**Kick-off: robot car for school rental**

A firm that rents robotics sets to schools and clubs wants a small Arduino robot car that avoids obstacles by itself, drives from the firm's Android tablets and squirts water like a toy fire engine. Pupils are 14 and over, and each car goes from class to class with little care in between. We need 1,000 a year.

**Use**
- Indoors on hard floors, at 5 to 35 °C, with tap water.
- At least 0.7 m/s, for a 45-minute lesson.
- Turn round inside a 400 mm wide lane and cross an 8 mm cable strip.
- Notice a block 50 mm high from 0.1 to 0.5 m ahead, and look at least 60° to each side.
- Rated payload 0.2 kg, including at least 0.12 l of water.
- The squirt is adjustable by hand and clears the car's own front at every setting.
- Headlights.

**Limits**
- Fits a crate bay of 300 × 180 × 180 mm, ready to run. Dry mass is at most 1.1 kg.
- Carries an Arduino Uno R3, 68.6 × 53.3 mm with 3.2 mm holes, because the lessons are written for it.

**Hard use**
- Pupils pick the car up by whatever stands up from it. Those pieces must bear the loaded car.
- In a head-on bump the body touches the wall before any lamp, sensor or lead.
- One switch stops wheels and pump.
- Water is filled and emptied away from the electrics.
- Batteries are charged or changed without undoing a screw.
- Wheels, motors, sensors and boards can be replaced with screwdrivers, pliers and cutters.

**Our shop**
We are a small maker of educational electronics kits. Our moulds open straight, without slides, and cars are put together by hand without fixtures.

---

## What the floor asks of the wheels

I size for the brief's limits: 1.1 kg dry plus 0.2 kg, so 1.3 kg, or 3.2 N a wheel. The lane and the cable strip decide the drive.

| Choice | Taken | Rejected |
|---|---|---|
| Turning | Two sides at different speeds | Steered front axle: at 35° lock and a 116 mm wheelbase the nose sweeps a circle of about 570 mm. The lane is 400 |
| Wheels | Four driven, 66 mm | Two driven and a 25 mm castor: an 8 mm strip asks a push of 2.6 times the castor's load, about 17 N. Two motors stall at 2 × 0.08 / 0.033 = 4.8 N |
| Motor bridges | MOSFET, about 0.45 V lost at 1 A | Bipolar, about 2 V lost: in a turn this halves the voltage left for speed |
| Boards | Upright on a wall | Flat: even side by side, controller and driver take at least 53 mm of the deck's length, and between battery and tank 46 are free |
| Range finder | Nodding 22° down | Level: with a beam of about 15° each way, it looks over a 50 mm block 0.1 m ahead |

Turning on the spot drags the tyres sideways. With a 128 mm track and friction of 0.8, each wheel needs 0.8 × 3.2 × 58/86 × 0.033 = 0.057 N m. The common yellow 48:1 gearmotor runs at 0.03 N m and stalls at 0.08 at 6 V. A turn is therefore a short overload, at about 1.1 A a motor. With all four stalled I expect the pack to sag and leave 0.07 N m. Climbing the strip takes about 0.04 N m a wheel.

At 240 rpm the car does 240/60 × π × 0.066 = 0.83 m/s.

## Two decks around a gearmotor

The axle is 33 mm up and the gearbox is 22 high. Decks 29 mm apart leave 4 mm below it for a rubber pad and 3 mm above. The 98 mm waist passes between the tyres, and tabs 148 wide use the room between the wheels.

With the head turned 45°, a sensor can reaches 129 mm ahead of the car's middle, 1 mm past the nose of a 256 mm deck. The decks are therefore 266 mm long; both ends share one outline, so the tail grows too.

Each gearmotor is bolted between two T-shaped brackets. Their heads lie under the lower deck, so the deck rests on them and no glue carries weight. The heads are the lowest point, 11 mm above the floor. Button heads would need a 2 mm hex key, so the bolts have slotted pan heads, 1.8 mm high. The outer ones clear the tyres by 1.2 mm, and by 0.9 mm with 3.3 mm sheet.

Wheel and encoder disc sit on the flats of the shaft, each under one screw. The shaft's plain bores in the gearbox are the wheel's only bearing.

## A head that looks down and sideways

A 9 g servo turns the range finder. The head weighs 12 g and needs about 1 mN m to swing briskly, against 60 rated. Two cable ties and hot melt hold the sensor to the horn; the servo's foot has only the hot melt. Readings stop at 70° each way, because further left the pump's knob stands in the beam.

## Keeping water and boards apart

The tank stands behind a closed bulkhead, with all upright boards in front of it. The wall's top is 16 mm above the tank lid on the controller's side and 8 mm on the driver's. The controller's top 6 mm, its USB socket (12 mm) and the radio's top 16 mm stand above the wall, so it must rise at least 16 mm there. A mast at right angles braces the wall and carries the hose.

The hose rises all the way to the nozzle, so it drains back when the pump stops. The nozzle is about 157 mm above the floor, and its jet needs about 0.5 m/s to pass over the range finder. Through a 2 mm hole that is 1.6 ml/s, from a pump sold as 100 l/h (28 ml/s) in free flow.

To fill the tank, unplug the pump, open the strap, draw the hose out of its sleeve and lift the tank's two pegs out of the deck. Pump and hose come with it. The charger and speed boards, which lie in front, are varnished against stray drops.

## Three supplies, one switch

- **Drive pack, 7.4 V 2.2 Ah:** motors, and a 5 V converter for servo, sensors, radio and lamps.
- **9 V block:** the controller alone. The drive pack can sag to an estimated 6.3 V, below the 7 V its input wants.
- **Single 3.7 V cell in the nose:** the pump, charged by USB-C.

A two-pole rocker breaks the pack and the pump's supply. The block's feed follows the 5 V.

The leads of drive motors, drive pack and headlights run between the decks and rise through two 16 × 18 mm openings. Every lead from one deck to the other unplugs. Plugs differ by kind, except that the four drive motors and the pump share one, and so do the two wheel sensors.

## Pieces for a thousand cars

| Pieces | Material | Process | What it asks |
|---|---|---|---|
| Decks (2), motor brackets (8), bulkhead, hose mast | Acrylic, 3 mm | Laser | Flat pieces; slots 3.4 wide, as sheet runs from 2.7 to 3.3 |
| Pillars (6) | PA6 | Hexagon bar sawn, drilled, tapped | One section |
| Hose sleeve; nozzle | Acrylic | Sawn tube; turned | Round |
| Tank, pump saddle | PP | Moulded | 1° draft, straight pull |
| Tank lid, filler plug | TPE | Moulded | Small undercuts that stretch off the mould |
| Battery cup, knob stand | ABS | Moulded | Straight pull |
| Motor pads; cup and board pads | Rubber; foam | Die-cut | Flat |
| Charger tape | PET | Laser | Flat |
| Speed, charger, header and driver boards | FR4 | Etched, soldered; the first two varnished | – |

Laser cutting needs no tool, which suits 1,000 a year. Moulds go only to pieces that must hold water or have a hollow or arched shape. Motors, wheels, servo, range finder, pump, hose, batteries and connectors are bought.

## Putting it together, and getting back in

1. Push the brackets up through the lower deck; bolt in the gearmotors on their pads; tie down the pack.
2. Add pillars and nose cell holder.
3. Fit the upper deck on the bench with its wall, boards, switch and servo, and draw the 9 V block's tie through its two slots.
4. Feed the leads up, screw the deck down with six screws, push the header board onto the controller with the radio's tie already through its slot, plug in the radio and the leads, fit the batteries and close both ties.
5. Add head, water unit and wheels.

A gearmotor comes out after its wheel and the upper deck.

## Check against the brief

| Target | Verdict |
|---|---|
| Crate 300 × 180 × 180 | Met: about 266 × 154 × 162 |
| Dry mass 1.1 kg | Met: 0.9 to 1 kg, from the pieces' masses |
| 0.2 kg, 0.12 l | Water met: tank holds about 0.15 l to the brim. Hauling 0.2 kg hangs on the turn and strip tests below |
| 0.7 m/s | Met at rated speed: 0.83 |
| 45 minutes | To be tested. A quarter of the time turning averages about 1.8 A, so 2.2/1.8 gives 1.2 h |
| 400 mm lane | Fits: swings in about 267 mm. Torque to be tested on grippy floors: friction of 1 asks 0.07 N m at full mass, all there is, so tyres with less grip or stronger gearmotors must give a margin |
| 8 mm strip | 11 mm clearance; climb to be tested |
| 50 mm block, 0.1 to 0.5 m | To be tested; only the beam's upper edge reaches it at 0.5 m |
| 60° to each side | Reads up to 70° each way; echoes from its own terminal block and deck to be tested |
| Squirt adjustable, clears the front | A knob sets the pump; clearing to be tested at the lowest setting |
| Headlights | Met: two under the upper deck |
| Uno R3 | Met: on three of its holes |
| Android tablets | HC-05 Bluetooth radio fitted; the app, and the car's program for avoiding obstacles, are not shown and need a trial |
| Lifted by what stands up | Missed for the range finder. Hot melt alone is no hold for a 1.3 kg car: the servo's ears must be screwed to a bracket on the deck. Foam alone would let the 9 V block go, so a cable tie that opens by thumb runs over it and under the deck. The radio's six pins let go at about 1 N each and the car weighs 13 N, so a cable tie runs lengthwise round it and the header board. Both ties and all else are to be tested, first the range finder once it and its servo are screwed down |
| Body touches first | Met: the decks' noses reach 133 mm ahead of the middle, the range finder at most 129 and the lamps 121. The pump lead that would loop about 4.5 mm past a 256 mm deck goes down through the 64 mm slot behind the front edge |
| One switch | Met: one pole breaks the drive pack, the other the pump's supply |
| Filling away from electrics | Met: the tank lifts off with pump and hose |
| Batteries without screws | Met: the pack unplugs and charges through its own plug, the nose cell through a USB-C socket; the block's tie opens by thumb |
| Hand-tool repair | Missed for servo and range finder, which need a glue gun. The range finder needs a screwed holder. The charger board's two output leads are soldered to it, but come off at their far ends: the black one at a screw terminal, the red one at a push-on receptacle on the switch. The headlights are glued too, but the brief does not list lamps here |
| No slides, no fixtures | Slides: met, all moulds pull straight. Fixtures: missed until the range finder's holder sets its 22°, now judged by eye in hot melt |
| 5 to 35 °C, tap water | Warmth of bridges and motors at 35 °C has to be worked out. Tap water: met, the pump is submersible and the screws in the tank are stainless |

The pump's plug fits a motor socket, which can put 7.4 V on a 3.7 V pump: it needs a kind of its own. One weak spot I accept: the 9 V block is thrown away when flat.

The nose cell charges overnight, when nobody would see it catch fire. Its charger must fill it within a staffed day; current and warmth have to be worked out.

Six things are not in the model below yet and must be made before release: the servo's bracket, the range finder's holder, that charger, the higher wall, the pump's own plug and the margin for turning. The bracket has to pass the servo's lead, which comes out right under the front ear. The holder has to keep the 22° nod and leave the horn's screw free.

design.py (build123d, millimetres) builds the pieces and their assembly, and ends with product, the parts list, where each made piece names the folder of its shop programs. Its other words: bodies: what moves as one, the first standing still; joins: how the copies of a body hold; joints: a tree, each at 0 in the pose drawn; stops: copies that meet at the end of a range; couples: gears, screws, belts and cables; rolls: how it runs on the floor; cables: drawn only; order: each copy with the way it comes from, and how far; show: about six seconds of the product at work; along: threaded on before the wire is fixed; carries: the load of its use; yearly: how many are made in a year; spec: the ratings, loads, sizes and flows of such a product; drives: what moves each axis; tools: tool points with their payload. Part 1 of 3:

FILE: design.py
"""Arduino multi-function robot car: four driven wheels, a panning range finder and a water squirt on two acrylic decks."""
from functools import cache
from math import atan2, cos, degrees, radians, sin, tan

from build123d import *


# Decks. The nose points to -y.
SHEET = 3
DECK_L, DECK_W, WAIST_W = 266, 152, 98  # the wings' rounded tips leave 151
WING_Y = 94  # back edge of the bumper wings
NOSE_R, NOSE_ANGLE = 140, 19
TAB_W, TAB_L = 148, 36  # side tabs between the wheels
LOWER_Z, DECK_GAP = 15, 29
LOWER_TOP = LOWER_Z + SHEET
UPPER_Z = LOWER_TOP + DECK_GAP
TOP = UPPER_Z + SHEET
M3_CLEAR, M3_LASER, M2_LASER, PLAY = 3.2, 3.4, 2.4, 0.4  # slots take extruded acrylic of 2.7 to 3.3 (ISO 7823-2)
NUT_AF, NUT_H, LOCK_H = 5.5, 2.4, 4  # ISO 10511 M3
SQUARE_H, NUT_IN = 1.8, 5  # DIN 562 M3 square nuts in the T-slots
PILLAR_AF, PILLAR_DRILL, PILLAR_DEEP, PILLAR_TAP = 6, 2.5, 11, 9  # depth of the threads
PILLARS = [(-46, -114), (46, -114), (0, -72), (0, 79), (-46, 114), (46, 114)]
GRILLE_X, GRILLE_Y, GRILLE_PITCH, GRILLE_L = 25, 95, 6, 8
LEAD_SLOT_X, LEAD_SLOT_Y = 20, -17

# Wheels and their drives
TYRE_D, TYRE_W, TRACK, WHEELBASE = 66, 26, 128, 116
AXLE_Z, AXLE_Y = TYRE_D / 2, WHEELBASE / 2
TYRE_WALL, TREAD_DEEP, TREAD_PITCHES, BEAD_STRETCH = 2.4, 0.9, 20, 1.1
RIM_D, RIM_W, RIM_WALL, BAND_W, BAND_H = 51, 25, 1.4, 18, 0.8
SPOKES, SPOKE_Z, SPOKE_T, STEM_D, STEM_OUT = 5, 8.5, 2.2, 9, 5
SHAFT_D, SHAFT_AF, SHAFT_L, GRIP = 5.4, 3.7, 36, 0.06  # TT gearmotor shaft
END_FLOOR, END_HOLE = 2, 2.4  # a screw in each end of the shaft keeps wheel and disc on its flats
MOTOR_X, BOX_W, BOX_H, BOX_NOSE, BOX_TAIL, BOX_WALL = 36, 18, 22, 11, 26, 1.2  # TT gearmotor 70 x 22 x 18
BOLT_AT, BOLT_PITCH = 20.5, 17.5  # TT gearmotor mounting holes
CAN_D, CAN_AF, CAN_FROM, CAN_TO, CAP_TO = 20, 15, 27, 47, 52  # size 130 motor
MODULE, PIN_AT = 0.5, 10.5
PINION, CROWN, SECOND, THIRD, OUTPUT = 8, (24, 10), (32, 12), (30, 14), 28  # teeth, 48:1 in all
BRACKET_W, BRACKET_HEAD, BRACKET_SLIDE = 12, 18, 0.8  # the bolt holes are long, to take up the thickness of deck and pad
BRACKET_X = (MOTOR_X - BOX_W / 2 - SHEET / 2, MOTOR_X + BOX_W / 2 + SHEET / 2)
PAD_W, PAD_L, PAD_AT, PAD_R = 17, 44, 16, 2  # the gearbox lies flat on this rubber while its bolts are tightened
PAD_T = AXLE_Z - BOX_H / 2 - LOWER_TOP
DISC_D, DISC_T, DISC_SLOTS, DISC_X = 24, 1.6, 20, 20.5
FORK_SCREW, FORK_PLUG_Y = 11, 7

# Supplies
HOLDER_L, HOLDER_H, HOLDER_DEEP, HOLDER_WALL, HOLDER_BAY = 76, 21, 18, 1.2, 18.7
CELL_D, CELL_L, CELL_FROM = 18.4, 65, -31  # 18650
HOLDER_BED = 0.5
CELL_Y, CELL_Z = -97.5, LOWER_TOP + HOLDER_BED + HOLDER_H / 2
PACK_W, PACK_H, PACK_L, PACK_TIE_Y = 37, 19, 68, 24  # two 18650 side by side
PACK_PLUG_AT, PACK_PINS, THERMISTOR_X = (20, 107), 5, 20  # XT30, within reach from the rear
CELL_FUSE_X, CELL_FUSE_L, CELL_FUSE_T = 24, 13, 3.4
BLOCK_W, BLOCK_T, BLOCK_H, BLOCK_AT = 26.5, 17.5, 48.5, (-2.5, -36)  # IEC 6LR61
CUP_H, CUP_FLOOR, CUP_WALL, CUP_SCREWS = 28, 2.6, 2, 14  # clear, and half as high as the block
CUP_GAP, CUP_PLAY, CUP_PAD_W, CUP_PAD_H, CUP_PAD_T, CUP_PAD_Z = 2.5, 0.1, 13, 18, 4, 13  # foam on three sides grips blocks from 24.5 to 26.5 wide
BLOCK_TIE_Y, BLOCK_TIE_SPAN = 1.2, 25.2  # just outside the cup's rim
SWITCH_AT, SWITCH_TABS, SWITCH_POLES, FUSE_AT = (62, -4), 7, 6.4, (24, 82.5)
RECEPTACLE_L = 7  # beyond the tip of the switch's tab
LAMP_X, LAMP_Y, LAMP_Z = 42, -117, UPPER_Z - 2.9
LAMP_D, LAMP_L = 4.8, 4.3  # straw-hat LEDs, whose tips stay behind the edge of the deck

# Head
PAN_X, PAN_Y, PAN = 5.5, -100, 90  # the servo stands beside the speed board, off the centre line
PAN_LOOK = 70  # readings are taken up to here; further to the left the knob stands in the beam
SERVO_W, SERVO_L, SERVO_EARS, SPLINE_D = 11.8, 22.4, 32.2, 4.8  # SG90
SERVO_SEAM, EAR_Z, EAR_T, SERVO_H, DOME_H = 6, 16, 2.5, 22.8, 28
SERVO_PIN, SERVO_STAGE = 5.5, 4  # four stages of 4:1
HORN_Z, HORN_T, HORN_L, HORN_W = 32, 2.5, 37, 6.4
SONAR_W, SONAR_H, EYE_D, EYE_L, EYE_PITCH, MESH_IN = 45.5, 20.5, 16, 12, 27, 3  # HC-SR04
SONAR_AHEAD, SONAR_Z, SONAR_NOD = 7.5, 46, 22
TIE_W, TIE_T = 4.8, 1.3

# Boards. Places on a board are (x, y) in its own frame.
PCB, PITCH, XH_PITCH, XH_TOP, PH_PITCH, PH_TOP, VH_PITCH, VH_TOP = 1.6, 2.54, 2.5, 9.8, 2, 8, 3.96, 14  # JST XH, PH and VH
SPEED_W, SPEED_L, SPEED_AT, FOAM_T = 36, 45, (-31, -85.5), 3
TERMINAL_AT, TERMINAL_PITCH, POT_AT, POT_LEGS, POT_PITCH = (0, -17), 10.16, (-3.5, 6.5), 13, 5
SPEED_PLUGS = {"pump": (13.5, 8, "PH2"), "enable": (13.5, 17, "PH3")}
STAND_D, STAND_H, POT_D, POT_H, POT_TURN = 22, 12.4, 17, 8.5, 150
POT_SHAFT, POT_ROOT, POT_TEETH = 6, 5.3, 18  # 6 mm split shaft with 18 teeth
KNOB_D, KNOB_H, KNOB_UP, KNOB_BORE, KNOB_SKIRT, KNOB_FLUTES = 14.8, 16, 12.6, 13.5, 6, 6
CHARGER_W, CHARGER_L, CHARGER_AT = 17.5, 46, (28, -100.5)
TAPE_T, TAPE_L, TAPE_Y = 0.5, 36, -4  # lifts the socket so that a plug's grip clears the deck
USB_Y, USB_W, USB_H = 2.4 - CHARGER_L / 2, 8.94, 3.2  # USB Type-C receptacle
CHARGER_HOLES, CELL_PLUG = [(-6, -4.5), (6, -4.5)], (0, 19.5, "PH4")
CHARGER_PADS = {"out-": (-7.2, 19.5), "out+": (7.2, 19.5)}
CHARGER_WAY_Y, CHARGER_WAY_L = -77, 13  # lead way behind the cell
WALL_Y, WALL_TABS, WALL_SCREWS, TENON = 12, (-22, 22), (-42, 42), 12  # bulkhead
SPACER_D, SPACER_L = 6, 5
UNO_L, UNO_W, UNO_X, UNO_TOP, SOCKET_H = 68.6, 53.3, -62, 128, 8.5  # Arduino Uno R3, upright
UNO_HOLES = [(14, 2.5), (66, 7.6), (66, 35.6)]  # Arduino Uno R3 hole pattern
UNO_ROWS = {"power": (2.54, [(27.94, 8), (50.8, 6)]), "digital": (50.8, [(18.8, 10), (45.72, 8)])}  # Arduino Uno R3 shield rows
HEADER_FROM, HEADER_Z = 15, PCB + SOCKET_H + 2.5
# Each kind of lead has a plug of its own; only the five motors share one, and the two slot sensors.
HEADER_PLUGS = {"driver": (27, 36, "XH8"), "sonar": (37, 36, "XH4"), "left fork": (54, 12.5, "XH3"), "right fork": (54, 24.5, "XH3"),
                "block": (63, 11, "XH2"), "enable": (63, 20.5, "PH3"), "lamps": (63, 34, "XH5")}
SERVO_PLUG_AT, RADIO_AT, STATUS_AT, STATUS_OUT = (54, 37), (39, 14), (19, 35), 7
RADIO_TIE_X, RADIO_TIE_Y = 1.6, 1  # clear of the radio socket's legs and the Uno's jack
DRIVER_W, DRIVER_HOLES, DRIVER_X, DRIVER_Z = 43, 36, 37, 91
CHANNEL_PITCH, CHIP_Y, CHIP_H, MOTOR_PLUG_Y = 7, -5.5, 1.7, -17.5  # one bridge and one plug for each motor
CHANNELS = {name: (k - 1.5) * CHANNEL_PITCH for k, name in enumerate(("front left", "rear left", "front right", "rear right"))}
DRIVER_PLUGS = {**{name: (x, MOTOR_PLUG_Y, "PH2") for name, x in CHANNELS.items()}, "control": (0, 17.5, "XH8")}
POWER_AT, DRIVER_LAMP_AT = (-16.5, 8), (18, 10.5)
SINK_W, SINK_L, SINK_H, SINK_BASE, FIN_T, FINS = 28, 14, 20, 2.5, 1.6, 5

# Water
TANK_W, TANK_L, TANK_H, TANK_R, TANK_WALL, TANK_Y = 73, 50, 54, 10, 1.5, 49
TANK_PEGS, PEG_D, PEG_L = [(0, -17.5), (0, 17.5)], 3, 2.8
STRAP_X, STRAP_W, STRAP_T, STRAP_SPAN = -11, 12, 1.2, 54
LID_T, LID_RIM, LID_RING, FILLER_D, FILLER_AT = 2, 5, 0.25, 16, (22, 8)
PULL_W, PULL_H, PULL_T, VENT_D = 14, 12, 2.4, 1.6  # the filler plug's tab and vent
PUMP_LEAD_AT, PUMP_LEAD_D, PUMP_LEAD_PITCH = (-24, 0), 1.5, 3
PUMP_D, PUMP_FROM, PUMP_TO, PUMP_OUTLET = 24, -30, 14, 7.5  # 24 x 44 hobby pump
SADDLE_X, SADDLE_SCREWS, SADDLE_Z, SADDLE_W, SADDLE_T, BOSS_D = -12, 34, 15, 8, 1.5, 6.2
HOSE_D, HOSE_BORE, HOSE_X, HOSE_Y, HOSE_BEND = 12, 7, 7, 42, 24  # the hose's foot
HOSE_RISE, HOSE_RUN, HOSE_SWERVE, HOSE_SWERVE_R, HOSE_END = 17, 51, 11, 60, 27
SLEEVE_D, SLEEVE_BORE, SLEEVE_L, SLEEVE_TIES = 16, 13, 45, (22, 40)
NOZZLE_L, NOZZLE_SPIGOT, NOZZLE_BARB, NOZZLE_BORE, NOZZLE_JET = 8, 10, 8, 4.5, 2  # the nozzle is the highest point, so the hose drains back into the tank
MAST_FRONT, MAST_TAB_Y, MAST_TAB_Z, MAST_SCREW_Y, MAST_SCREW_Z = -22, -12, 108, 3, 76
DRAFT, ROOT_R = 1, 0.6  # mouldings

CUT = Mode.SUBTRACT
FOOT = (Align.CENTER, Align.CENTER, Align.MIN)
SIDES = (-1, 1)
CORNERS = [(side, end) for end in SIDES for side in SIDES]  # front left, front right, rear left, rear right

# Frames in which the units stand
DRIVES = [Plane((side * MOTOR_X, end * AXLE_Y, AXLE_Z), (0, -end, 0), (side, 0, 0)).location for side, end in CORNERS]
WHEELS = [drive * Pos(0, 0, TRACK / 2 - MOTOR_X) for drive in DRIVES]
SERVO = Pos(PAN_X, PAN_Y, TOP)
NOD = Pos(0, -SONAR_AHEAD, SONAR_Z) * Rot(90 + SONAR_NOD, 0, 0)
SONAR = SERVO * NOD
NOSE = Pos(0, CELL_Y, CELL_Z)
SPEED = Pos(*SPEED_AT, TOP + FOAM_T)
POT = SPEED * Pos(*POT_AT, PCB + STAND_H)
CHARGER = Pos(*CHARGER_AT, TOP + TAPE_T)
UNO = Plane((UNO_X, WALL_Y - SPACER_L, UNO_TOP), (0, 0, -1), (0, -1, 0)).location
HEADER = UNO * Pos(0, 0, HEADER_Z)
DRIVER = Plane((DRIVER_X, WALL_Y - SPACER_L, DRIVER_Z), (1, 0, 0), (0, -1, 0)).location
DRIVER_SCREWS = [(a * DRIVER_HOLES / 2, b * DRIVER_HOLES / 2) for a, b in CORNERS]
BOARD_SCREWS = [UNO * Pos(*at) for at in UNO_HOLES] + [DRIVER * Pos(*at) for at in DRIVER_SCREWS]
FORKS = [Pos(side * DISC_X, -AXLE_Y, TOP) for side in SIDES]
TANK = Pos(0, TANK_Y, TOP)
LID_TOP = TOP + TANK_H + LID_T
RISE = radians(HOSE_RISE)
RUN = Plane((HOSE_X, HOSE_Y - HOSE_BEND * (1 - sin(RISE)), LID_TOP + HOSE_BEND * cos(RISE)), (1, 0, 0), (0, -cos(RISE), sin(RISE))).location
HOSE_TIP = RUN * Pos(HOSE_SWERVE_R, 0, HOSE_RUN) * Rot(0, HOSE_SWERVE, 0) * Pos(-HOSE_SWERVE_R, 0, HOSE_END)


def point(frame, x=0, y=0, z=0):
    """A point of a frame, in the frame's parent."""
    return (frame * Pos(x, y, z)).position


def way(frame, x=0, y=0, z=0):
    """A direction of a frame, in the frame's parent."""
    return point(frame, x, y, z) - frame.position


def row(count, pitch):
    return [(k - (count - 1) / 2) * pitch for k in range(count)]


def block(x0, x1, y0, y1, z0, z1, mode=Mode.ADD):
    with Locations(((x0 + x1) / 2, (y0 + y1) / 2, (z0 + z1) / 2)):
        Box(abs(x1 - x0), abs(y1 - y0), abs(z1 - z0), mode=mode)


def post(d, z0, z1, at=(0, 0), mode=Mode.ADD):
    with Locations((*at, z0)):
        Cylinder(d / 2, z1 - z0, align=FOOT, mode=mode)


def cone(d0, d1, z0, z1, at=(0, 0), mode=Mode.ADD):
    with Locations((*at, z0)):
        Cone(d0 / 2, d1 / 2, z1 - z0, align=FOOT, mode=mode)


def rod(d, x0, x1, y=0, z=0, mode=Mode.ADD):
    with Locations(((x0 + x1) / 2, y, z)):
        Cylinder(d / 2, x1 - x0, rotation=(0, 90, 0), mode=mode)


def lean(height):
    """What a moulded wall gains over this height."""
    return height * tan(radians(DRAFT))


def edges_at(builder, z):
    """The edges that lie level at this height."""
    return ShapeList(e for e in builder.edges() if abs(e.bounding_box().min.Z - z) + abs(e.bounding_box().max.Z - z) < 0.01)


def flatted(d, across, plane):
    """A circle with two flats."""
    with BuildSketch(plane) as section:
        Circle(d / 2)
        Rectangle(d, across, mode=Mode.INTERSECT)
    return section.sketch


def turned(*corners):
    """Half a section, as (radius, z), to be revolved about z."""
    with BuildSketch(Plane.XZ) as section:
        with BuildLine():
            Polyline(*corners, close=True)
        make_face()
    return section.sketch


def rounded(w, l, r, z=0, at=(0, 0)):
    with BuildSketch(Plane.XY.offset(z)) as plan:
        with Locations(at):
            RectangleRounded(w, l, r)
    return plan.sketch


# ---------------------------------------------------------------- chassis

@cache
def deck_plan():
    """The outline and the openings that both decks share."""
    with BuildSketch() as plan:
        with BuildLine():
            Polyline((0, DECK_L / 2), (0, 0), (TAB_W / 2, 0), (TAB_W / 2, TAB_L / 2), (WAIST_W / 2, TAB_L / 2), (WAIST_W / 2, WING_Y), (DECK_W / 2, WING_Y))
            nose = CenterArc((0, DECK_L / 2 - NOSE_R), NOSE_R, 90, -NOSE_ANGLE)
            TangentArc(nose @ 1, (DECK_W / 2, WING_Y), tangent=nose % 1)
        make_face()
        fillet([v for v in plan.vertices() if v.X > WAIST_W / 2 - 1 and v.Y > 1], 1.5)
        with Locations((50, 104)):
            SlotOverall(30, 3.5, rotation=-26, mode=CUT)
        with Locations((7, 123), (60, 107)):
            Circle(M3_LASER / 2, mode=CUT)
        with Locations((DISC_X, AXLE_Y)):  # cross for a slot sensor
            Rectangle(12, 6.4, mode=CUT)
            Rectangle(5, 18, mode=CUT)
        mirror(about=Plane.YZ)
        mirror(about=Plane.XZ)
        with GridLocations(0, 232, 1, 2):
            SlotOverall(64, 3.5, mode=CUT)
        with Locations(*PILLARS):
            Circle(M3_LASER / 2, mode=CUT)
    return plan.sketch


def grille():
    """A round opening between two rows of slots, behind the rear axle."""
    with BuildSketch() as openings:
        with Locations((0, GRILLE_Y + 2)):
            Circle(9.5)
        with Locations(*[(side * GRILLE_X, GRILLE_Y) for side in SIDES]), GridLocations(GRILLE_PITCH, 0, 4, 1):
            Rectangle(SHEET, GRILLE_L)
    return openings.sketch


def make_lower_deck():
    with BuildPart() as deck:
        with BuildSketch():
            add(deck_plan())
            with PolarLocations(0, 2):
                add(grille(), mode=CUT)
            with GridLocations(2 * BRACKET_X[0], 2 * (AXLE_Y - BOLT_AT), 2, 2):  # bracket slots
                Rectangle(SHEET + PLAY, BRACKET_W + PLAY / 2, mode=CUT)
            with GridLocations(2 * BRACKET_X[1] + SHEET, 2 * (AXLE_Y - BOLT_AT), 2, 2):  # bracket notches
                Rectangle(2 * SHEET + PLAY, BRACKET_W + PLAY / 2, mode=CUT)
            with GridLocations(PACK_W + SHEET, 2 * PACK_TIE_Y, 2, 2):  # slots for the pack's ties
                Rectangle(SHEET, TIE_W + 1, mode=CUT)
            with GridLocations(TAB_W - 12, 14, 2, 2):  # spare holes
                Circle(M3_LASER / 2, mode=CUT)
            with GridLocations(0, AXLE_Y, 1, 3):
                Circle(M3_LASER / 2, mode=CUT)
        extrude(amount=SHEET)
    return deck.part


FORK_SCREWS = [(side * DISC_X + FORK_SCREW, -AXLE_Y) for side in SIDES]
CUP_HOLES = [(BLOCK_AT[0] + x, BLOCK_AT[1]) for x in row(2, CUP_SCREWS)]
CHARGER_SCREWS = [(CHARGER_AT[0] + x, CHARGER_AT[1] + y) for x, y in CHARGER_HOLES]
PEG_HOLES = [(x, TANK_Y + y) for x, y in TANK_PEGS]
FOOT_SCREWS = [(x, WALL_Y + SHEET / 2) for x in WALL_SCREWS] + [(HOSE_X, MAST_SCREW_Y)]


def make_upper_deck():
    """Closed over the nose cell, so that drops from the nozzle stay off it."""
    with BuildPart() as deck:
        with BuildSketch():
            add(deck_plan())
            add(grille(), mode=CUT)
            with Locations(*FORK_SCREWS, *CUP_HOLES, *PEG_HOLES, *FOOT_SCREWS):
                Circle(M3_LASER / 2, mode=CUT)
            with Locations(*CHARGER_SCREWS):
                Circle(M2_LASER / 2, mode=CUT)
            with Locations((STRAP_X, TANK_Y)), GridLocations(0, STRAP_SPAN + SHEET, 1, 2):  # slots for the tank's strap
                RectangleRounded(STRAP_W + 2, SHEET, 0.8, mode=CUT)
            with Locations((BLOCK_AT[0], BLOCK_AT[1] + BLOCK_TIE_Y)), GridLocations(0, BLOCK_TIE_SPAN + SHEET, 1, 2):  # slots for the block's tie
                Rectangle(TIE_W + 1, SHEET, mode=CUT)
            with Locations(*[(x, WALL_Y + SHEET / 2) for x in WALL_TABS]):
                Rectangle(TENON + PLAY, SHEET + PLAY, mode=CUT)
            with Locations((HOSE_X, MAST_TAB_Y)):
                Rectangle(SHEET + PLAY, TENON + PLAY, mode=CUT)
            with Locations(*[(side * LEAD_SLOT_X, LEAD_SLOT_Y) for side in SIDES]):  # lead ways
                RectangleRounded(16, 18, 4, mode=CUT)
            with Locations((CHARGER_AT[0], CHARGER_WAY_Y)):
                RectangleRounded(CHARGER_W + 1, CHARGER_WAY_L, 1.5, mode=CUT)
            with Locations(SWITCH_AT):  # KCD1 cut-out
                Rectangle(12.9, 19.2, mode=CUT)
            with Locations(FUSE_AT):
                Circle(6.1, mode=CUT)
        extrude(amount=SHEET)
    return deck.part


def make_pillar():
    with BuildPart() as pillar:
        with BuildSketch():
            RegularPolygon(PILLAR_AF / 2, 6, major_radius=False)
        extrude(amount=DECK_GAP)
        for face in (Plane.XY, Plane((0, 0, DECK_GAP), z_dir=(0, 0, -1))):
            with Locations(face):  # M3 at both ends
                post(3, 0, PILLAR_TAP, mode=CUT)
                post(PILLAR_DRILL, 0, PILLAR_DEEP, mode=CUT)
    return pillar.part


def make_motor_bracket():
    """A T whose head lies under the lower deck; the origin is level with the axle."""
    under, top = LOWER_Z - AXLE_Z, UPPER_Z - AXLE_Z - 0.5
    with BuildPart() as bracket:
        with BuildSketch() as plan:
            with Locations((0, (under + top) / 2)):
                Rectangle(BRACKET_W, top - under)
            fillet(plan.vertices().group_by(Axis.Y)[-1], 3)
            with Locations((0, under - 2)):
                RectangleRounded(BRACKET_HEAD, 4, 1)
            with GridLocations(0, BOLT_PITCH, 1, 2):
                SlotCenterToCenter(BRACKET_SLIDE, M3_LASER, rotation=90, mode=CUT)
        extrude(amount=SHEET)
    return bracket.part


def make_motor_pad():
    with BuildPart() as pad:
        extrude(rounded(PAD_W, PAD_L, PAD_R), PAD_T)
    return pad.part


def nut_trap():
    """A T-slot for an M3 x 12 screw and its square nut, running up from an edge at y = 0."""
    with BuildSketch() as slot:
        with Locations((0, 5)):
            RectangleRounded(M3_LASER, 12, 1)
        with Locations((0, NUT_IN + (SQUARE_H + PLAY) / 2)):
            Rectangle(NUT_AF + 0.3, SQUARE_H + PLAY)
    return slot.sketch


def make_bulkhead():
    """Carries the boards and keeps the tank's splashes off them; x and y are the car's x and z."""
    left, right = UNO_X - 5, DRIVER_X + DRIVER_W / 2 + 1.5
    high, low = UNO_TOP - 6, DRIVER_Z + DRIVER_W / 2 + 1.5
    with BuildPart() as wall:
        with BuildSketch() as plan:
            with BuildLine():
                Polyline((left, TOP), (right, TOP), (right, low), (HOSE_X + 22, low), (HOSE_X + 10, high), (left, high), close=True)
            make_face()
            fillet([v for v in plan.vertices() if v.Y > TOP + 1], 4)
            with Locations(*[(x, TOP - SHEET / 2) for x in WALL_TABS]):
                Rectangle(TENON, SHEET)
            with Locations(*[(x, TOP) for x in WALL_SCREWS]):
                add(nut_trap(), mode=CUT)
            with Locations(*[(s.position.X, s.position.Z) for s in BOARD_SCREWS], (HOSE_X, MAST_SCREW_Z)):
                Circle(M3_LASER / 2, mode=CUT)
            with Locations((HOSE_X, MAST_TAB_Z)):
                Rectangle(SHEET + PLAY, TENON + PLAY, mode=CUT)
        extrude(amount=SHEET)
    return wall.part


def make_hose_mast():
    """Braces the bulkhead and carries the hose; x and y are the car's y and z."""
    under = point(RUN, y=-SLEEVE_D / 2)
    edge = lambda y: (y, under.Z + (under.Y - y) * tan(RISE))
    with BuildPart() as mast:
        with BuildSketch() as plan:
            with BuildLine():
                Polyline((MAST_FRONT, TOP), (WALL_Y, TOP), edge(WALL_Y), edge(MAST_FRONT), close=True)
            make_face()
            fillet(plan.vertices().sort_by(Axis.Y)[-1], 2)
            with Locations((MAST_TAB_Y, TOP - SHEET / 2)):
                Rectangle(TENON, SHEET)
            with Locations((WALL_Y + SHEET / 2, MAST_TAB_Z)):
                Rectangle(SHEET, TENON)
            with Locations((MAST_SCREW_Y, TOP), Location((WALL_Y, MAST_SCREW_Z), 90)):
                add(nut_trap(), mode=CUT)
            with Locations((-9, 78), (-9, 106)):  # lead ways
                RectangleRounded(14, 22, 5, mode=CUT)
            for along in SLEEVE_TIES:
                slot = point(RUN, 0, -SLEEVE_D / 2 - 5.5, along)
                with Locations((slot.Y, slot.Z)):
                    Rectangle(4, SHEET, rotation=-HOSE_RISE, mode=CUT)
        extrude(amount=SHEET)
    return mast.part


def make_spacer():
    with BuildPart() as spacer:
        post(SPACER_D, 0, SPACER_L)
        post(M3_CLEAR, 0, SPACER_L, mode=CUT)
    return spacer.part


# ---------------------------------------------------------------- wheels and discs, sold with the gearmotors; z points outward from the tread's middle

def make_hub():
    r, half, band = RIM_D / 2, RIM_W / 2, BAND_W / 2
    bore, face, foot = r - RIM_WALL, SPOKE_Z + SPOKE_T, -half - STEM_OUT
    socket = MOTOR_X + SHAFT_L / 2 - TRACK / 2
    with BuildPart() as hub:
        # rim: the tyre's beads sit on both sides of the raised band
        revolve(turned((bore + lean(half + SPOKE_Z), -half), (r, -half), (r + lean(half - band), -band), (r + BAND_H, -band + BAND_H), (r + BAND_H + lean(band), 0),
                       (r + BAND_H, band - BAND_H), (r + lean(half - band), band), (r, half), (bore + lean(half - SPOKE_Z), half), (bore, SPOKE_Z)), Axis.Z)
        with BuildSketch(Plane.XY.offset(SPOKE_Z)) as star:
            with PolarLocations(0, SPOKES):
                Polygon((0, -7.5), (bore + 0.5, -2.6), (bore + 0.5, 2.6), (0, 7.5), align=None)
            fillet([v for v in star.vertices() if 8 < Vector(v.X, v.Y).length < 14], 2.5)
        extrude(amount=SPOKE_T)
        with PolarLocations(18, SPOKES):  # dimples
            post(2, face - 0.6, face, mode=CUT)
        revolve(turned((7, face), (8.6, face), (8.3, face + 1.3), (7.3, face + 1.3)), Axis.Z)
        cone(STEM_D, STEM_D + 2 * lean(SPOKE_Z - foot), foot, SPOKE_Z)
        fillet([e for e in edges_at(hub, SPOKE_Z) if e.geom_type == GeomType.CIRCLE and STEM_D / 2 < e.radius < STEM_D], 1)
        fillet([e for e in edges_at(hub, face) if e.geom_type == GeomType.CIRCLE and e.radius == 7], ROOT_R)
        cone(5.2, 5.2 + 2 * lean(face - socket), socket + END_FLOOR, face, mode=CUT)
        fillet(edges_at(hub, socket + END_FLOOR), 0.4)
        post(END_HOLE, socket, socket + END_FLOOR, mode=CUT)
        extrude(flatted(SHAFT_D - GRIP, SHAFT_AF - GRIP, Plane.XY.offset(foot)), socket - foot, mode=CUT)  # TT shaft
        cone(SHAFT_D + 0.8, SHAFT_AF - 0.4, foot, foot + 1, mode=CUT)
    return hub.part


def make_tyre():
    r, half, seat, bead = TYRE_D / 2, TYRE_W / 2, (RIM_D - BEAD_STRETCH) / 2, BAND_W / 2 + 0.4
    with BuildPart() as tyre:
        with BuildSketch(Plane.XZ) as section:
            with BuildLine():
                Polyline((r - 3.6, half - TYRE_WALL), (seat + 1.2, half - TYRE_WALL), (seat, bead), (seat, RIM_W / 2), (seat + 1, half), (r - 5.5, half))
                shoulder = TangentArc((r - 5.5, half), (r - 0.8, half - 4), tangent=(1, 0))
                TangentArc((r, 0), shoulder @ 1, tangent=(0, 1))
                Line((r, 0), (r - TYRE_WALL, 0))
                inside = TangentArc((r - TYRE_WALL, 0), (r - 3, half - 5), tangent=(0, 1))
                Line(inside @ 1, (r - 3.6, half - TYRE_WALL))
            make_face()
            mirror(about=Plane.XZ)
        revolve(axis=Axis.Z)
        for side in SIDES:  # staggered chevrons and shoulder grooves
            with PolarLocations(0, TREAD_PITCHES, start_angle=side * 90 / TREAD_PITCHES):
                with Locations(Pos(r - TREAD_DEEP + 2, 0, side * 3.4) * Rot(side * 35, 0, 0)):
                    Box(4, 1.8, 6.4, mode=CUT)
                with Locations(Rot(0, 0, -8) * Pos(r - 1.7, 0, side * 9.6) * Rot(0, -side * 22, 0) * Pos(2, 0, 0)):
                    Box(4, 2.2, 8, mode=CUT)
    return tyre.part


def make_encoder_disc():
    socket = MOTOR_X - SHAFT_L / 2 - DISC_X
    with BuildPart() as disc:
        with BuildSketch(Plane.XY.offset(-DISC_T / 2)):
            Circle(DISC_D / 2)
            with PolarLocations(8.8, DISC_SLOTS):
                RectangleRounded(3.6, 1.3, 0.4, mode=CUT)
        extrude(amount=DISC_T)
        cone(9, 8.8, DISC_T / 2, 3.5)
        cone(8.8, 9, socket - END_FLOOR, -DISC_T / 2)
        fillet([e for side in SIDES for e in edges_at(disc, side * DISC_T / 2).filter_by(GeomType.CIRCLE) if 1 < e.radius < DISC_D / 4], ROOT_R)
        extrude(flatted(SHAFT_D - GRIP, SHAFT_AF - GRIP, Plane.XY.offset(socket)), 7, mode=CUT)  # TT shaft
        post(END_HOLE, socket - END_FLOOR, socket, mode=CUT)
        cone(SHAFT_AF - 0.4, SHAFT_D + 0.6, 2.7, 3.5, mode=CUT)
    return disc.part


# ---------------------------------------------------------------- TT gearmotor, bought; z is the output shaft, x points to the motor

def teeth(count, plane, phase=0):
    """A spur gear's outline, with straight flanks"""
    r = MODULE * count / 2
    flank = [(r - 0.6, 0.3), (r, 0.3), (r + 0.42, 0.1)]
    with BuildSketch(plane) as outline:
        Polygon(*[Vector(x, y).rotate(Axis.Z, (k + phase) * 360 / count) for k in range(count) for x, y in [(x, -y) for x, y in flank] + flank[::-1]], align=None)
    return outline.sketch


@cache
def make_inner_shell():
    with BuildPart() as shell:
        with BuildSketch() as plan:
            with Locations(((BOX_TAIL - BOX_NOSE) / 2, 0)):
                Rectangle(BOX_TAIL + BOX_NOSE, BOX_H)
            fillet(plan.vertices().group_by(Axis.X)[0], 4)
        extrude(amount=BOX_W / 2)
        fillet([e for e in shell.edges().group_by(Axis.Z)[-1] if e.center().X < BOX_TAIL - 1], 0.6)
        extrude(rounded(BOX_TAIL + BOX_NOSE - 2 * BOX_WALL, BOX_H - 2 * BOX_WALL, 3, at=((BOX_TAIL - BOX_NOSE) / 2, 0)), BOX_W / 2 - BOX_WALL, mode=CUT)
        block(-BOX_NOSE - 5, -BOX_NOSE, -2.5, 2.5, 0, 1.3)  # nose tab
        post(2, 0, 2, (-BOX_NOSE - 2.8, 0), CUT)
        extrude(flatted(BOX_H, CAN_AF + 2, Plane.YZ.offset(BOX_TAIL)), 11)  # motor cradle
        extrude(flatted(CAN_D, CAN_AF, Plane.YZ.offset(CAN_FROM)), 11, mode=CUT)
        block(BOX_TAIL, CAN_TO, -BOX_H, BOX_H, -BOX_W, 0, CUT)
        block(BOX_TAIL + 5, BOX_TAIL + 7, -2, 2, CAN_AF / 2 + 1, CAN_AF / 2 + 2.6)  # hook for the strap
        rod(6.2, BOX_TAIL - 2, CAN_FROM, mode=CUT)
        for y in row(2, BOLT_PITCH):
            post(4.4, 0, BOX_W / 2, (BOLT_AT, y))
            post(M3_CLEAR - 0.1, 0, BOX_W / 2, (BOLT_AT, y), CUT)
        post(SHAFT_D + 0.1, 0, BOX_W / 2, mode=CUT)
        post(2, 0, BOX_W / 2 - 0.4, (PIN_AT, 0), CUT)
    return shell.part


def make_outer_shell():
    with BuildPart() as shell:
        add(make_inner_shell())
        post(4, BOX_W / 2, BOX_W / 2 + 1.8, (PIN_AT, 0))  # locating pip
    return shell.part


def make_gear_pin():
    with BuildPart() as pin:
        post(2, 0.4 - BOX_W / 2, BOX_W / 2 - 0.4)
    return pin.part


def make_crown_gear():
    with BuildPart() as gear:
        extrude(teeth(CROWN[1], Plane.XY.offset(-7.7), 0.5), 3.2)
        post(MODULE * CROWN[0] + 1, -4.5, -2.7)
        with PolarLocations(MODULE * CROWN[0] / 2, CROWN[0], start_angle=180 / CROWN[0]), Locations((0, 0, -2.7)):
            Box(0.9, 0.4, 0.8, align=FOOT)
        post(4, -2.7, 2.8)
        post(2.1, -8, 3, mode=CUT)
    return gear.part


def make_second_gear():
    with BuildPart() as gear:
        extrude(teeth(SECOND[0], Plane.XY.offset(-7.4)), 2.5)
        extrude(teeth(SECOND[1], Plane.XY.offset(-4.9)), 10)
        post(3.1, -8, 6, mode=CUT)
    return gear.part


def make_third_gear():
    with BuildPart() as gear:
        extrude(teeth(THIRD[0], Plane.XY.offset(2.9), 0.5), 2)
        extrude(teeth(THIRD[1], Plane.XY.offset(4.9), 0.5), 2.8)
        post(2.1, 2, 8, mode=CUT)
    return gear.part


def make_output_shaft():
    with BuildPart() as shaft:
        post(SHAFT_D, -SHAFT_L / 2, -7.5)
        post(3, -7.5, 5.2)
        post(SHAFT_D, 5.2, SHAFT_L / 2)
        for side, end in CORNERS:
            block(-SHAFT_D, SHAFT_D, side * SHAFT_AF / 2, side * SHAFT_D, end * (BOX_W / 2 + 0.5), end * SHAFT_L, CUT)
        extrude(teeth(OUTPUT, Plane.XY.offset(5.2)), 2.5)
        for start in (-SHAFT_L / 2, SHAFT_L / 2 - 8.5):  # screw holes in both ends
            post(1.7, start, start + 8.5, mode=CUT)
    return shaft.part


def make_motor_can():
    with BuildPart() as can:
        extrude(flatted(CAN_D, CAN_AF, Plane.YZ.offset(CAN_FROM)), CAN_TO - CAN_FROM)
        extrude(flatted(CAN_D - 1.2, CAN_AF - 1.2, Plane.YZ.offset(CAN_FROM + 0.6)), CAN_TO - CAN_FROM, mode=CUT)
        rod(6, CAN_FROM - 1.6, CAN_FROM)
        rod(2.06, CAN_FROM - 2, CAN_FROM + 1, mode=CUT)
    return can.part


def make_motor_magnet():
    with BuildPart() as magnet:
        rod(CAN_D - 1.2, CAN_FROM + 3, CAN_TO - 4)
        rod(13.2, CAN_FROM, CAN_TO, mode=CUT)
        block(CAN_FROM, CAN_TO, 4, CAN_D, -5.5, 5.5, Mode.INTERSECT)
    return magnet.part


def make_motor_cap():
    with BuildPart() as cap:
        extrude(flatted(CAN_D, CAN_AF, Plane.YZ.offset(CAN_TO)), CAP_TO - CAN_TO)
        rod(8, CAP_TO, CAP_TO + 2)
        rod(9, CAN_TO, CAP_TO - 1, mode=CUT)
        rod(2.06, CAN_TO, CAP_TO + 2, mode=CUT)
        for side in SIDES:
            block(CAN_TO + 1, CAN_TO + 3, side * 2.05, side * 2.35, -4.5, 4.5)  # brush
            block(CAN_TO + 1.5, CAN_TO + 3.5, side * 5 - 0.8, side * 5 + 0.8, -CAN_AF / 2 - 1.5, -CAN_AF / 2)  # solder lug
    return cap.part


def make_motor_rotor():
    with BuildPart() as rotor:
        rod(12.6, CAN_FROM + 4.5, CAN_TO - 5.5)
        with Locations(*[Rot(120 * k, 0, 0) for k in range(3)]):
            block(CAN_FROM, CAN_TO, -0.8, 0.8, 2.5, 7, CUT)
        rod(9, CAN_FROM + 2, CAN_TO - 3)  # windings
        rod(4, CAN_TO - 3, CAP_TO - 1.2)  # commutator
        rod(2, PIN_AT + 5, CAP_TO + 2)
        extrude(teeth(PINION, Plane.YZ.offset(PIN_AT + 5)), 5)
    return rotor.part


def make_motor_strap():
    with BuildPart() as strap:
        block(BOX_TAIL + 3, CAP_TO + 1, -3.5, 3.5, -CAN_AF / 2 - 2, CAN_AF / 2 + 2)
        fillet(strap.edges().filter_by(Axis.Y).group_by(Axis.X)[-1], 3)
        block(BOX_TAIL, CAP_TO, -4, 4, -CAN_AF / 2 - 1, CAN_AF / 2 + 1, CUT)
        block(BOX_TAIL + 5, BOX_TAIL + 7, -2, 2, -BOX_W, BOX_W, CUT)
        block(CAP_TO, CAP_TO + 1, -5.5, 5.5, -5.5, 5.5)
        rod(8, CAP_TO, CAP_TO + 2, mode=CUT)
    return strap.part


def make_slot_sensor():
    """LM393 module, with its XH socket as a piece of its own; the fork hangs through the deck and straddles the disc. The board points rearward, away from the nozzle."""
    with BuildPart() as sensor:
        block(-8, FORK_SCREW + 4, -4, 10, 0, PCB)
        block(-5.5, 5.5, -3, 3, -10, 0)
        block(-2.5, 2.5, -3, 3, -10, -2.5, CUT)
        block(7, 12, 5.5, 9.5, PCB, PCB + 1.5)
        post(M3_CLEAR, 0, PCB, (FORK_SCREW, 0), CUT)
    return sensor.part


# ---------------------------------------------------------------- supplies, bought but for the cup

def make_cell():
    with BuildPart() as cell:
        post(CELL_D, 0, CELL_L - 1.2)
        chamfer(cell.edges().filter_by(GeomType.CIRCLE), 0.4)
        post(6.6, CELL_L - 1.2, CELL_L)
    return cell.part


@cache
def make_cell_holder():
    """Open toward the nose; the origin is on the cell's axis."""
    back, inner = CELL_D / 2 + HOLDER_WALL, HOLDER_L / 2 - 1.5
    with BuildPart() as holder:
        block(-HOLDER_L / 2, HOLDER_L / 2, back - HOLDER_DEEP, back, -HOLDER_H / 2, HOLDER_H / 2)
        fillet(holder.edges().filter_by(Axis.Y), 2)
        rod(HOLDER_BAY, -inner, inner, mode=CUT)
        block(-inner, inner, -HOLDER_DEEP, 0, 0.4 - CELL_D / 2, CELL_D / 2 - 0.4, CUT)  # lips that catch the cell
        for side in SIDES:
            block(side * 12, side * inner, -HOLDER_DEEP, 0, -HOLDER_BAY / 2, HOLDER_BAY / 2, CUT)
            block(side * HOLDER_L / 2, side * (HOLDER_L / 2 + 0.6), -1.5, 1.5, -2, 3)  # solder lug
        for x0, x1 in ((-33, -8.5), (8.5, 33)):  # finger notches in the top wall
            with BuildSketch(Plane.XY.offset(HOLDER_H / 4)):
                with Locations(((x0 + x1) / 2, back - HOLDER_DEEP)):
                    RectangleRounded(x1 - x0, 10, 3)
            extrude(amount=HOLDER_H, mode=CUT)
        rod(6, CELL_FROM + CELL_L, inner)  # plus contact
        rod(3.04, -inner, 1 - inner)  # rivet of the spring
    return holder.part


def make_holder_spring():
    wire, length = 0.8, HOLDER_L / 2 - 1.5 + CELL_FROM + 0.3
    with BuildPart() as spring:
        with BuildLine():
            coil = Helix((length - wire - 0.1) / 4, length - wire - 0.1, 6.5, (0, 0, wire / 2 + 0.1), cone_angle=-20)
        with BuildSketch(Plane(coil @ 0, z_dir=coil % 0)):
            Circle(wire / 2)
        sweep(is_frenet=True)
        post(14.4, 0, 0.5)  # contact plate
        post(3, 0, 0.5, mode=CUT)
    return spring.part


def make_holder_glue():
    with BuildPart() as glue:
        extrude(rounded(HOLDER_L + 4, HOLDER_DEEP + 4, 5, -HOLDER_H / 2 - HOLDER_BED, (0, 0.5)), HOLDER_BED)
        for x, y, r in ((-HOLDER_L / 2, -5, 4.5), (HOLDER_L / 2, -5, 4.5), (0, -7, 1.7), (24, -7, 1.7)):
            with Locations((x, y, -HOLDER_H / 2 - HOLDER_BED)):
                Sphere(r, arc_size1=0, align=FOOT)
        with Locations((HOLDER_L / 2, -5, -HOLDER_H / 2)):  # a run up the plus end
            Cone(2.2, 3.2, 16, align=FOOT)
        with Locations((HOLDER_L / 2, -5, 16 - HOLDER_H / 2)):
            Sphere(3.2, arc_size1=0, align=FOOT)
        block(-HOLDER_L / 2, HOLDER_L / 2, CELL_D / 2 + HOLDER_WALL - HOLDER_DEEP, HOLDER_DEEP, -HOLDER_H / 2, HOLDER_H, CUT)
    return glue.part


def make_drive_pack():
    with BuildPart() as pack:
        with BuildSketch(Plane.XZ):
            with GridLocations(PACK_W - PACK_H, 0, 2, 1):
                Circle(PACK_H / 2)
            Rectangle(PACK_W - PACK_H, PACK_H - 2)
        extrude(amount=PACK_L / 2, both=True)
    return pack.part


def make_pack_tie():
    """Round the pack and the lower deck; the origin is the pack's middle."""
    with BuildPart() as tie:
        with BuildSketch(Plane.XZ) as loop:
            SlotOverall(PACK_W, PACK_H)
            with Locations((0, -(PACK_H / 2 + SHEET) / 2)):
                Rectangle(PACK_W, PACK_H / 2 + SHEET)
            inner = loop.sketch_local
            offset(amount=TIE_T)
            add(inner, mode=CUT)
        extrude(amount=TIE_W / 2, both=True)
        block(PACK_W / 2, PACK_W / 2 + 5.5, -3.8, 3.8, -3, 3)
    return tie.part


def make_block_battery():
    with BuildPart() as battery:
        extrude(rounded(BLOCK_W, BLOCK_T, 2), BLOCK_H - 2.5)
        fillet(battery.edges().filter_by(Axis.Z, reverse=True), 0.8)
        for x, d in zip(row(2, 12.7), (5.8, 8)):
            post(d, BLOCK_H - 2.5, BLOCK_H, (x, 0))
    return battery.part


def make_battery_snap():
    with BuildPart() as snap:
        extrude(rounded(25, 13, 6, -2), 4.5)
        for x, d in zip(row(2, 12.7), (5.8, 8)):
            post(d, -2, 0, (x, 0), CUT)
    return snap.part


def make_block_tie():
    """Over the snap and under the upper deck, closed in front of the cup; the origin is under the block."""
    front, back = [BLOCK_TIE_Y + y for y in row(2, BLOCK_TIE_SPAN)]
    low, rim, shoulder, top = -CUP_FLOOR - SHEET, CUP_H - CUP_FLOOR, BLOCK_H - 2.5, BLOCK_H + 2.5
    with BuildPart() as tie:
        with BuildSketch(Plane.YZ) as loop:
            Polygon((front, low), (back, low), (back, rim), (BLOCK_T / 2, shoulder), (6.5, top), (-6.5, top), (-BLOCK_T / 2, shoulder), (front, rim), align=None)
            inner = loop.sketch_local
            offset(amount=TIE_T)
            add(inner, mode=CUT)
        extrude(amount=TIE_W / 2, both=True)
        block(-3.8, 3.8, front - 5.5, front, 10, 16)
    return tie.part


def cup_pocket(grown, z):
    """The pocket's plan; the block bears on the front wall."""
    return rounded(BLOCK_W + 2 * (CUP_GAP + grown), BLOCK_T + CUP_GAP + CUP_PLAY + 2 * grown, 2 + grown, z, (0, (CUP_GAP - CUP_PLAY) / 2))


def make_battery_cup():
    with BuildPart() as cup:
        extrude(cup_pocket(CUP_WALL, 0), CUP_H, taper=-DRAFT)
        extrude(cup_pocket(0, CUP_FLOOR), CUP_H, taper=-DRAFT, mode=CUT)
        fillet(edges_at(cup, CUP_FLOOR), ROOT_R)
        fillet(edges_at(cup, 0), ROOT_R + CUP_WALL)
        chamfer(cup.faces().sort_by(Axis.Z)[-1].inner_wires()[0].edges(), 0.6)
        with GridLocations(CUP_SCREWS, 0, 2, 1), Locations((0, 0, CUP_FLOOR)):
            CounterSinkHole(M3_CLEAR / 2, 3.45, CUP_FLOOR, 90)
    return cup.part


def make_cup_pad():
    with BuildPart() as pad:
        extrude(rounded(CUP_PAD_W, CUP_PAD_H, PAD_R), CUP_PAD_T)
    return pad.part


def make_pack_socket():
    """Amass XT30U-M; the plug comes in from +x."""
    with BuildPart() as socket:
        block(-12, 0, -5.1, 5.1, -5.2, 0)
        block(-6, 0, -4.4, 4.4, -4.5, -0.7, CUT)
        for y in row(2, PACK_PINS):
            rod(2, -6, -0.5, y, -2.6)
            rod(2.4, -14, -12, y, -2.6)
    return socket.part


def make_pack_plug():
    """Amass XT30U-F, in its socket's frame."""
    with BuildPart() as plug:
        block(0, 6.4, -5.1, 5.1, -5.2, 0)
        block(-5.8, 0, -4.3, 4.3, -4.4, -0.8)
        for y in row(2, PACK_PINS):
            rod(1.96, -6, 0, y, -2.6, CUT)
            rod(2.4, 6.4, 8.4, y, -2.6)
    return plug.part


def make_thermistor():
    with BuildPart() as bead:
        block(-1.5, 1.5, 0, 2, -2.5, 2.5)
        fillet(bead.edges().filter_by(Axis.Y), 1)
    return bead.part


def make_cell_fuse():
    """In black heat-shrink sleeve; the origin is under its middle."""
    with BuildPart() as fuse:
        block(-CELL_FUSE_L / 2, CELL_FUSE_L / 2, -3, 3, 0, CELL_FUSE_T)
        fillet(fuse.edges(), 1.2)
    return fuse.part


def make_rocker_switch():
    """KCD1 with two poles."""
    with BuildPart() as switch:
        block(-9.5, 9.5, -6.35, 6.35, -11, 0)
        block(-10.5, 10.5, -7.5, 7.5, 0, 2)
        with BuildSketch(Plane.XZ):
            Polygon((-8.3, 2), (8.3, 2), (8.3, 5.1), (-8.3, 2.6), align=None)
        extrude(amount=5, both=True)
        with BuildSketch(Plane.XZ):  # spring barbs
            Polygon((-10, -SHEET), (-9.5, -8), (9.5, -8), (10, -SHEET), align=None)
        extrude(amount=2, both=True)
        with GridLocations(SWITCH_TABS, SWITCH_POLES, 2, 2):
            block(-0.4, 0.4, -2.4, 2.4, -17.1, -11)
    return switch.part


def make_switch_receptacle():
    """Push-on, in a sleeve; the origin is at the tip of the switch's tab."""
    with BuildPart() as receptacle:
        block(-1.6, 1.6, -3.3, 3.3, -RECEPTACLE_L, 5.6)
        block(-0.4, 0.4, -2.4, 2.4, 0, 5.6, CUT)
    return receptacle.part


def make_fuse_holder():
    with BuildPart() as holder:
        post(12, -10, 0)
        post(7, -22, -10)
        post(14, 0, 2)
        post(11, 2, 7)
        block(-5.5, 5.5, -0.5, 0.5, 6, 7, CUT)
        for z in (-21, -14):
            block(-1.5, 1.5, -5.6, -3, z - 0.3, z + 0.3)
    return holder.part


def make_fuse_nut():
    with BuildPart() as nut:
        with BuildSketch():
            RegularPolygon(7, 6, major_radius=False)
            Circle(6, mode=CUT)
        extrude(amount=2.5)
    return nut.part


def make_lamp():
    with BuildPart() as lamp:
        post(LAMP_D + 1, 0, 1)
        post(LAMP_D, 1, LAMP_L - LAMP_D / 2)
        with Locations((0, 0, LAMP_L - LAMP_D / 2)):
            Sphere(LAMP_D / 2, arc_size1=0, align=FOOT)
        for x in row(2, 2.5):
            block(x - 0.25, x + 0.25, -0.25, 0.25, -4, 0)
    return lamp.part


def make_board_lamp():
    with BuildPart() as lamp:
        post(5.8, 0, 1)
        post(5, 1, 6.1)
        with Locations((0, 0, 6.1)):
            Sphere(2.5, arc_size1=0, align=FOOT)
    return lamp.part


def make_status_lamp():
    """Its legs are bent over, so that it shines above the header board's edge."""
    with BuildPart() as lamp:
        with Locations(Pos(-STATUS_OUT, 0, 3) * Rot(0, -90, 0)):
            add(make_board_lamp())
        for y in row(2, PITCH):
            block(-STATUS_OUT, 0.25, y - 0.25, y + 0.25, 2.75, 3.25)
            block(-0.25, 0.25, y - 0.25, y + 0.25, 0, 3)
            cone(1.8, 0.8, 0, 0.6, (0, y))  # solder
    return lamp.part


def make_lamp_glue():
    """In the lamp's frame; +x is toward the deck."""
    with BuildPart() as glue:
        post(8, 0.5, 1.9)
        fillet(glue.edges().sort_by(Axis.Z)[-1], 0.6)
        block(UPPER_Z - LAMP_Z, 5, -5, 5, -1, 3, CUT)
        post(LAMP_D + 1, 0, 1, mode=CUT)
        post(LAMP_D, 0, LAMP_L, mode=CUT)
    return glue.part


# ---------------------------------------------------------------- SG90 servo, bought; the origin is under the output shaft

SERVO_MID = (0, (SERVO_L - SERVO_W) / 2)


def make_servo_base():
    with BuildPart() as base:
        extrude(rounded(SERVO_W, SERVO_L, 0.8, 0, SERVO_MID), SERVO_SEAM)
        chamfer(base.edges().group_by(Axis.Z)[-1], 0.2)
        extrude(rounded(SERVO_W - 2, SERVO_L - 2, 0.5, 1, SERVO_MID), SERVO_SEAM, mode=CUT)
        block(-0.6, 0.6, -SERVO_W, 0, 1, 4.4, CUT)  # the lead's exit
    return base.part

def make_servo_case():
    ends = [SERVO_MID[1] + y for y in row(2, SERVO_EARS)]
    with BuildPart() as case:
        extrude(rounded(SERVO_W, SERVO_L, 0.8, SERVO_SEAM, SERVO_MID), SERVO_H - SERVO_SEAM)
        block(-SERVO_W / 2, SERVO_W / 2, *ends, EAR_Z, EAR_Z + EAR_T)
        post(SERVO_W - 0.2, SERVO_H, DOME_H)
        post(5.6, SERVO_H, DOME_H, (0, SERVO_PIN + 0.5))
        for end, inward in zip(ends, (2.2, -2.2)):
            post(2, EAR_Z, SERVO_H, (0, end + inward), CUT)
            block(-0.55, 0.55, end, end + inward, EAR_Z, SERVO_H, CUT)
        extrude(rounded(SERVO_W - 2, SERVO_L - 2, 0.5, SERVO_SEAM, SERVO_MID), EAR_Z + 1 - SERVO_SEAM, mode=CUT)
        extrude(rounded(SERVO_W - 2, SERVO_L - 2, 0.5, EAR_Z + 2, SERVO_MID), SERVO_H - EAR_Z - 2.8, mode=CUT)
        post(SERVO_W - 2, SERVO_H - 1, DOME_H - 1, mode=CUT)
        post(3.6, SERVO_H - 1, DOME_H - 1, (0, SERVO_PIN), CUT)
        post(1, EAR_Z + 2, DOME_H - 1, (0, SERVO_PIN))  # idler pin
        post(SPLINE_D + 0.1, SERVO_H, DOME_H, mode=CUT)
        for y in (0, 2 * SERVO_PIN):
            post(1.3, EAR_Z, EAR_Z + 2, (0, y), CUT)
    return case.part


def make_servo_motor():
    with BuildPart() as motor:
        extrude(flatted(9.6, 8, Plane((0, 2 * SERVO_PIN, 5))), EAR_Z - 4)
        post(6.4, 6, EAR_Z, (0, 2 * SERVO_PIN), CUT)
        post(1.26, 5, EAR_Z + 1, (0, 2 * SERVO_PIN), CUT)
    return motor.part


def make_servo_rotor():
    with BuildPart() as rotor:
        post(1.2, 5, EAR_Z + 2.2)
        post(6, 6.2, EAR_Z - 0.2)
        post(2.1, EAR_Z + 2.2, EAR_Z + 3.1)
    return rotor.part


def make_servo_pot():
    """The feedback potentiometer, with the control board hanging under it."""
    with BuildPart() as pot:
        post(9, EAR_Z - 3.5, EAR_Z + 1)
        post(1.3, EAR_Z - 2, EAR_Z + 1, mode=CUT)
        for x in row(3, 2.6):
            block(x - 0.5, x + 0.5, -3.4, -3, 5, EAR_Z - 3.5)
        block(-4.7, 4.7, -4.6, 6, 4.2, 5)
    return pot.part


def make_servo_gear(z, pinion_to, bore):
    with BuildPart() as gear:
        post(8.7, z, z + 0.8)
        post(2.1, z + 0.8, pinion_to)
        post(bore, z, pinion_to, mode=CUT)
    return gear.part


def make_servo_first_gear():
    return make_servo_gear(EAR_Z + 2.2, EAR_Z + 4.7, 1.06)


def make_servo_second_gear():
    return make_servo_gear(EAR_Z + 3.4, EAR_Z + 6.7, 1.26)


def make_servo_third_gear():
    return make_servo_gear(EAR_Z + 4.8, DOME_H - 1.1, 1.06)


def make_servo_output():
    with BuildPart() as output:
        post(1.2, EAR_Z - 2, SERVO_H)
        post(8.7, SERVO_H, DOME_H - 1.1)
        post(SPLINE_D, SERVO_H, HORN_Z)
        block(SPLINE_D / 2 - 0.3, 3, -2, 2, DOME_H + 0.4, HORN_Z, CUT)
        post(2, HORN_Z - 5.5, HORN_Z, mode=CUT)
    return output.part


@cache
def make_servo_horn():
    tip = HORN_L / 2 - 2.1
    with BuildPart() as horn:
        with BuildSketch(Plane.XY.offset(HORN_Z)):
            Polygon(*[(s * x, s * y) for s in SIDES for x, y in ((9, -HORN_W / 2), (tip, -2.1), (tip, 2.1), (9, HORN_W / 2))], align=None)
            with GridLocations(2 * tip, 0, 2, 1):
                Circle(2.1)
            SlotOverall(16, 3.8, rotation=90)
            with Locations(*[(s * x, 0) for s in SIDES for x in (10, 12, 14, 16)], (0, -6), (0, 6)):
                Circle(0.5, mode=CUT)
        extrude(amount=HORN_T)
        post(7, DOME_H + 0.5, HORN_Z + HORN_T)
        with BuildSketch(Plane.XY.offset(DOME_H)):
            Circle(SPLINE_D / 2)
            with Locations((SPLINE_D / 2 + 0.7, 0)):
                Rectangle(2, 4, mode=CUT)
        extrude(amount=HORN_Z - DOME_H, mode=CUT)
        post(2.2, HORN_Z, HORN_Z + 1, mode=CUT)
        post(4.6, HORN_Z + 0.8, HORN_Z + HORN_T, mode=CUT)
    return horn.part


def make_servo_glue():
    """Hot melt round the foot, a bead over the lead's exit and a lump that holds the lead down."""
    with BuildPart() as glue:
        with BuildSketch():
            with Locations((-2, SERVO_MID[1] - 1.5)):
                RectangleRounded(26, SERVO_L + 7.4, 9)
        with BuildSketch(Plane.XY.offset(3.5)):
            with Locations((0.6, SERVO_MID[1])):
                RectangleRounded(SERVO_W + 1.6, SERVO_L + 0.6, 1.5)
        loft()
        with Locations((0.8, -8.4, 3)):
            Sphere(3)
        with Locations((-11.2, -2, 0.3)):
            Cone(4.4, 2.4, 8, align=FOOT)
        with Locations((-11.2, -2, 7.8)):
            Sphere(2.6)
        extrude(rounded(SERVO_W, SERVO_L, 0.8, 0, SERVO_MID), SERVO_H, mode=CUT)
        block(-8.6, -SERVO_W / 2 + 1, -9, SERVO_L, 0.5, 9, CUT)  # the lead's way
        block(-8.6, 0.6, -8.6, -SERVO_W / 2, 0.5, 4.6, CUT)
    return glue.part


# ---------------------------------------------------------------- HC-SR04 range finder, bought; z looks ahead, y is up

PLUG_Y = SONAR_H / 2 + 2


@cache
def make_sonar_board():
    with BuildPart() as board:
        Box(SONAR_W, SONAR_H, PCB)
        with GridLocations(SONAR_W - 4, SONAR_H - 3.6, 2, 2):
            Hole(1)
        with BuildSketch(Plane.XY.offset(PCB / 2)):  # crystal
            with Locations((0, -7)):
                SlotOverall(10, 4)
        extrude(amount=3.4)
        for side in SIDES:  # chips on the back
            block(side * 13, side * 17, -4.5, 4.5, -PCB / 2 - 1.5, -PCB / 2)
        for x in row(4, PITCH):  # pins, bent back
            block(x - 0.32, x + 0.32, SONAR_H / 2, PLUG_Y + 0.32, -0.32, 0.32)
            block(x - 0.32, x + 0.32, PLUG_Y - 0.32, PLUG_Y + 0.32, -6, 0)
    return board.part


def make_sonar_can():
    r = EYE_D / 2
    with BuildPart() as can:
        revolve(turned((0, 0), (r, 0), (r, EYE_L - 0.4), (r - 0.4, EYE_L), (r - 1.5, EYE_L), (r - 1.5, EYE_L - 0.5), (r - 0.5, EYE_L - 0.5),
                       (r - 0.5, 1.5), (0.8, 1.5), (0.8, 4), (3.5, 6), (3.2, 6), (0, 4.4)), Axis.Z)
    return can.part


def make_sonar_mesh():
    """The gauze lies at the bottom of a black sleeve."""
    with BuildPart() as mesh:
        post(EYE_D - 1, EYE_L - MESH_IN - 0.3, EYE_L - 0.5)
        post(EYE_D - 3, EYE_L - MESH_IN, EYE_L, mode=CUT)
        with BuildSketch():
            with Locations(*[(x, y) for x in row(11, 1.1) for y in row(11, 1.1) if Vector(x, y).length < 5.6]):
                Rectangle(0.75, 0.75)
        extrude(amount=EYE_L, mode=CUT)
    return mesh.part


def make_sonar_plug():
    with BuildPart() as plug:
        block(-2 * PITCH, 2 * PITCH, PLUG_Y - 1.4, PLUG_Y + 1.4, -15, -1)
        fillet(plug.edges().filter_by(Axis.Z), 0.6)
        for x in row(4, PITCH):
            block(x - 0.3, x + 0.3, PLUG_Y - 0.3, PLUG_Y + 0.3, -7, -1, CUT)
    return plug.part


def make_plug_tape():
    """Cloth tape over the plug, between the heads of the ties."""
    with BuildPart() as tape:
        with BuildSketch(Plane.XY.offset(-1.5)):
            with BuildLine():
                crown = ThreePointArc((-2 * PITCH, PLUG_Y + 1.8), (0, PLUG_Y + 3), (2 * PITCH, PLUG_Y + 1.8))
                Polyline(crown @ 1, (2 * PITCH, PLUG_Y + 1.4), (-2 * PITCH, PLUG_Y + 1.4), crown @ 0)
            make_face()
        extrude(amount=-12)
    return tape.part


def on_board(y, z):
    """A point (y, z) of the servo's frame, as (y, z) of the range finder's."""
    at = point(NOD.inverse(), 0, y, z)
    return at.Y, at.Z
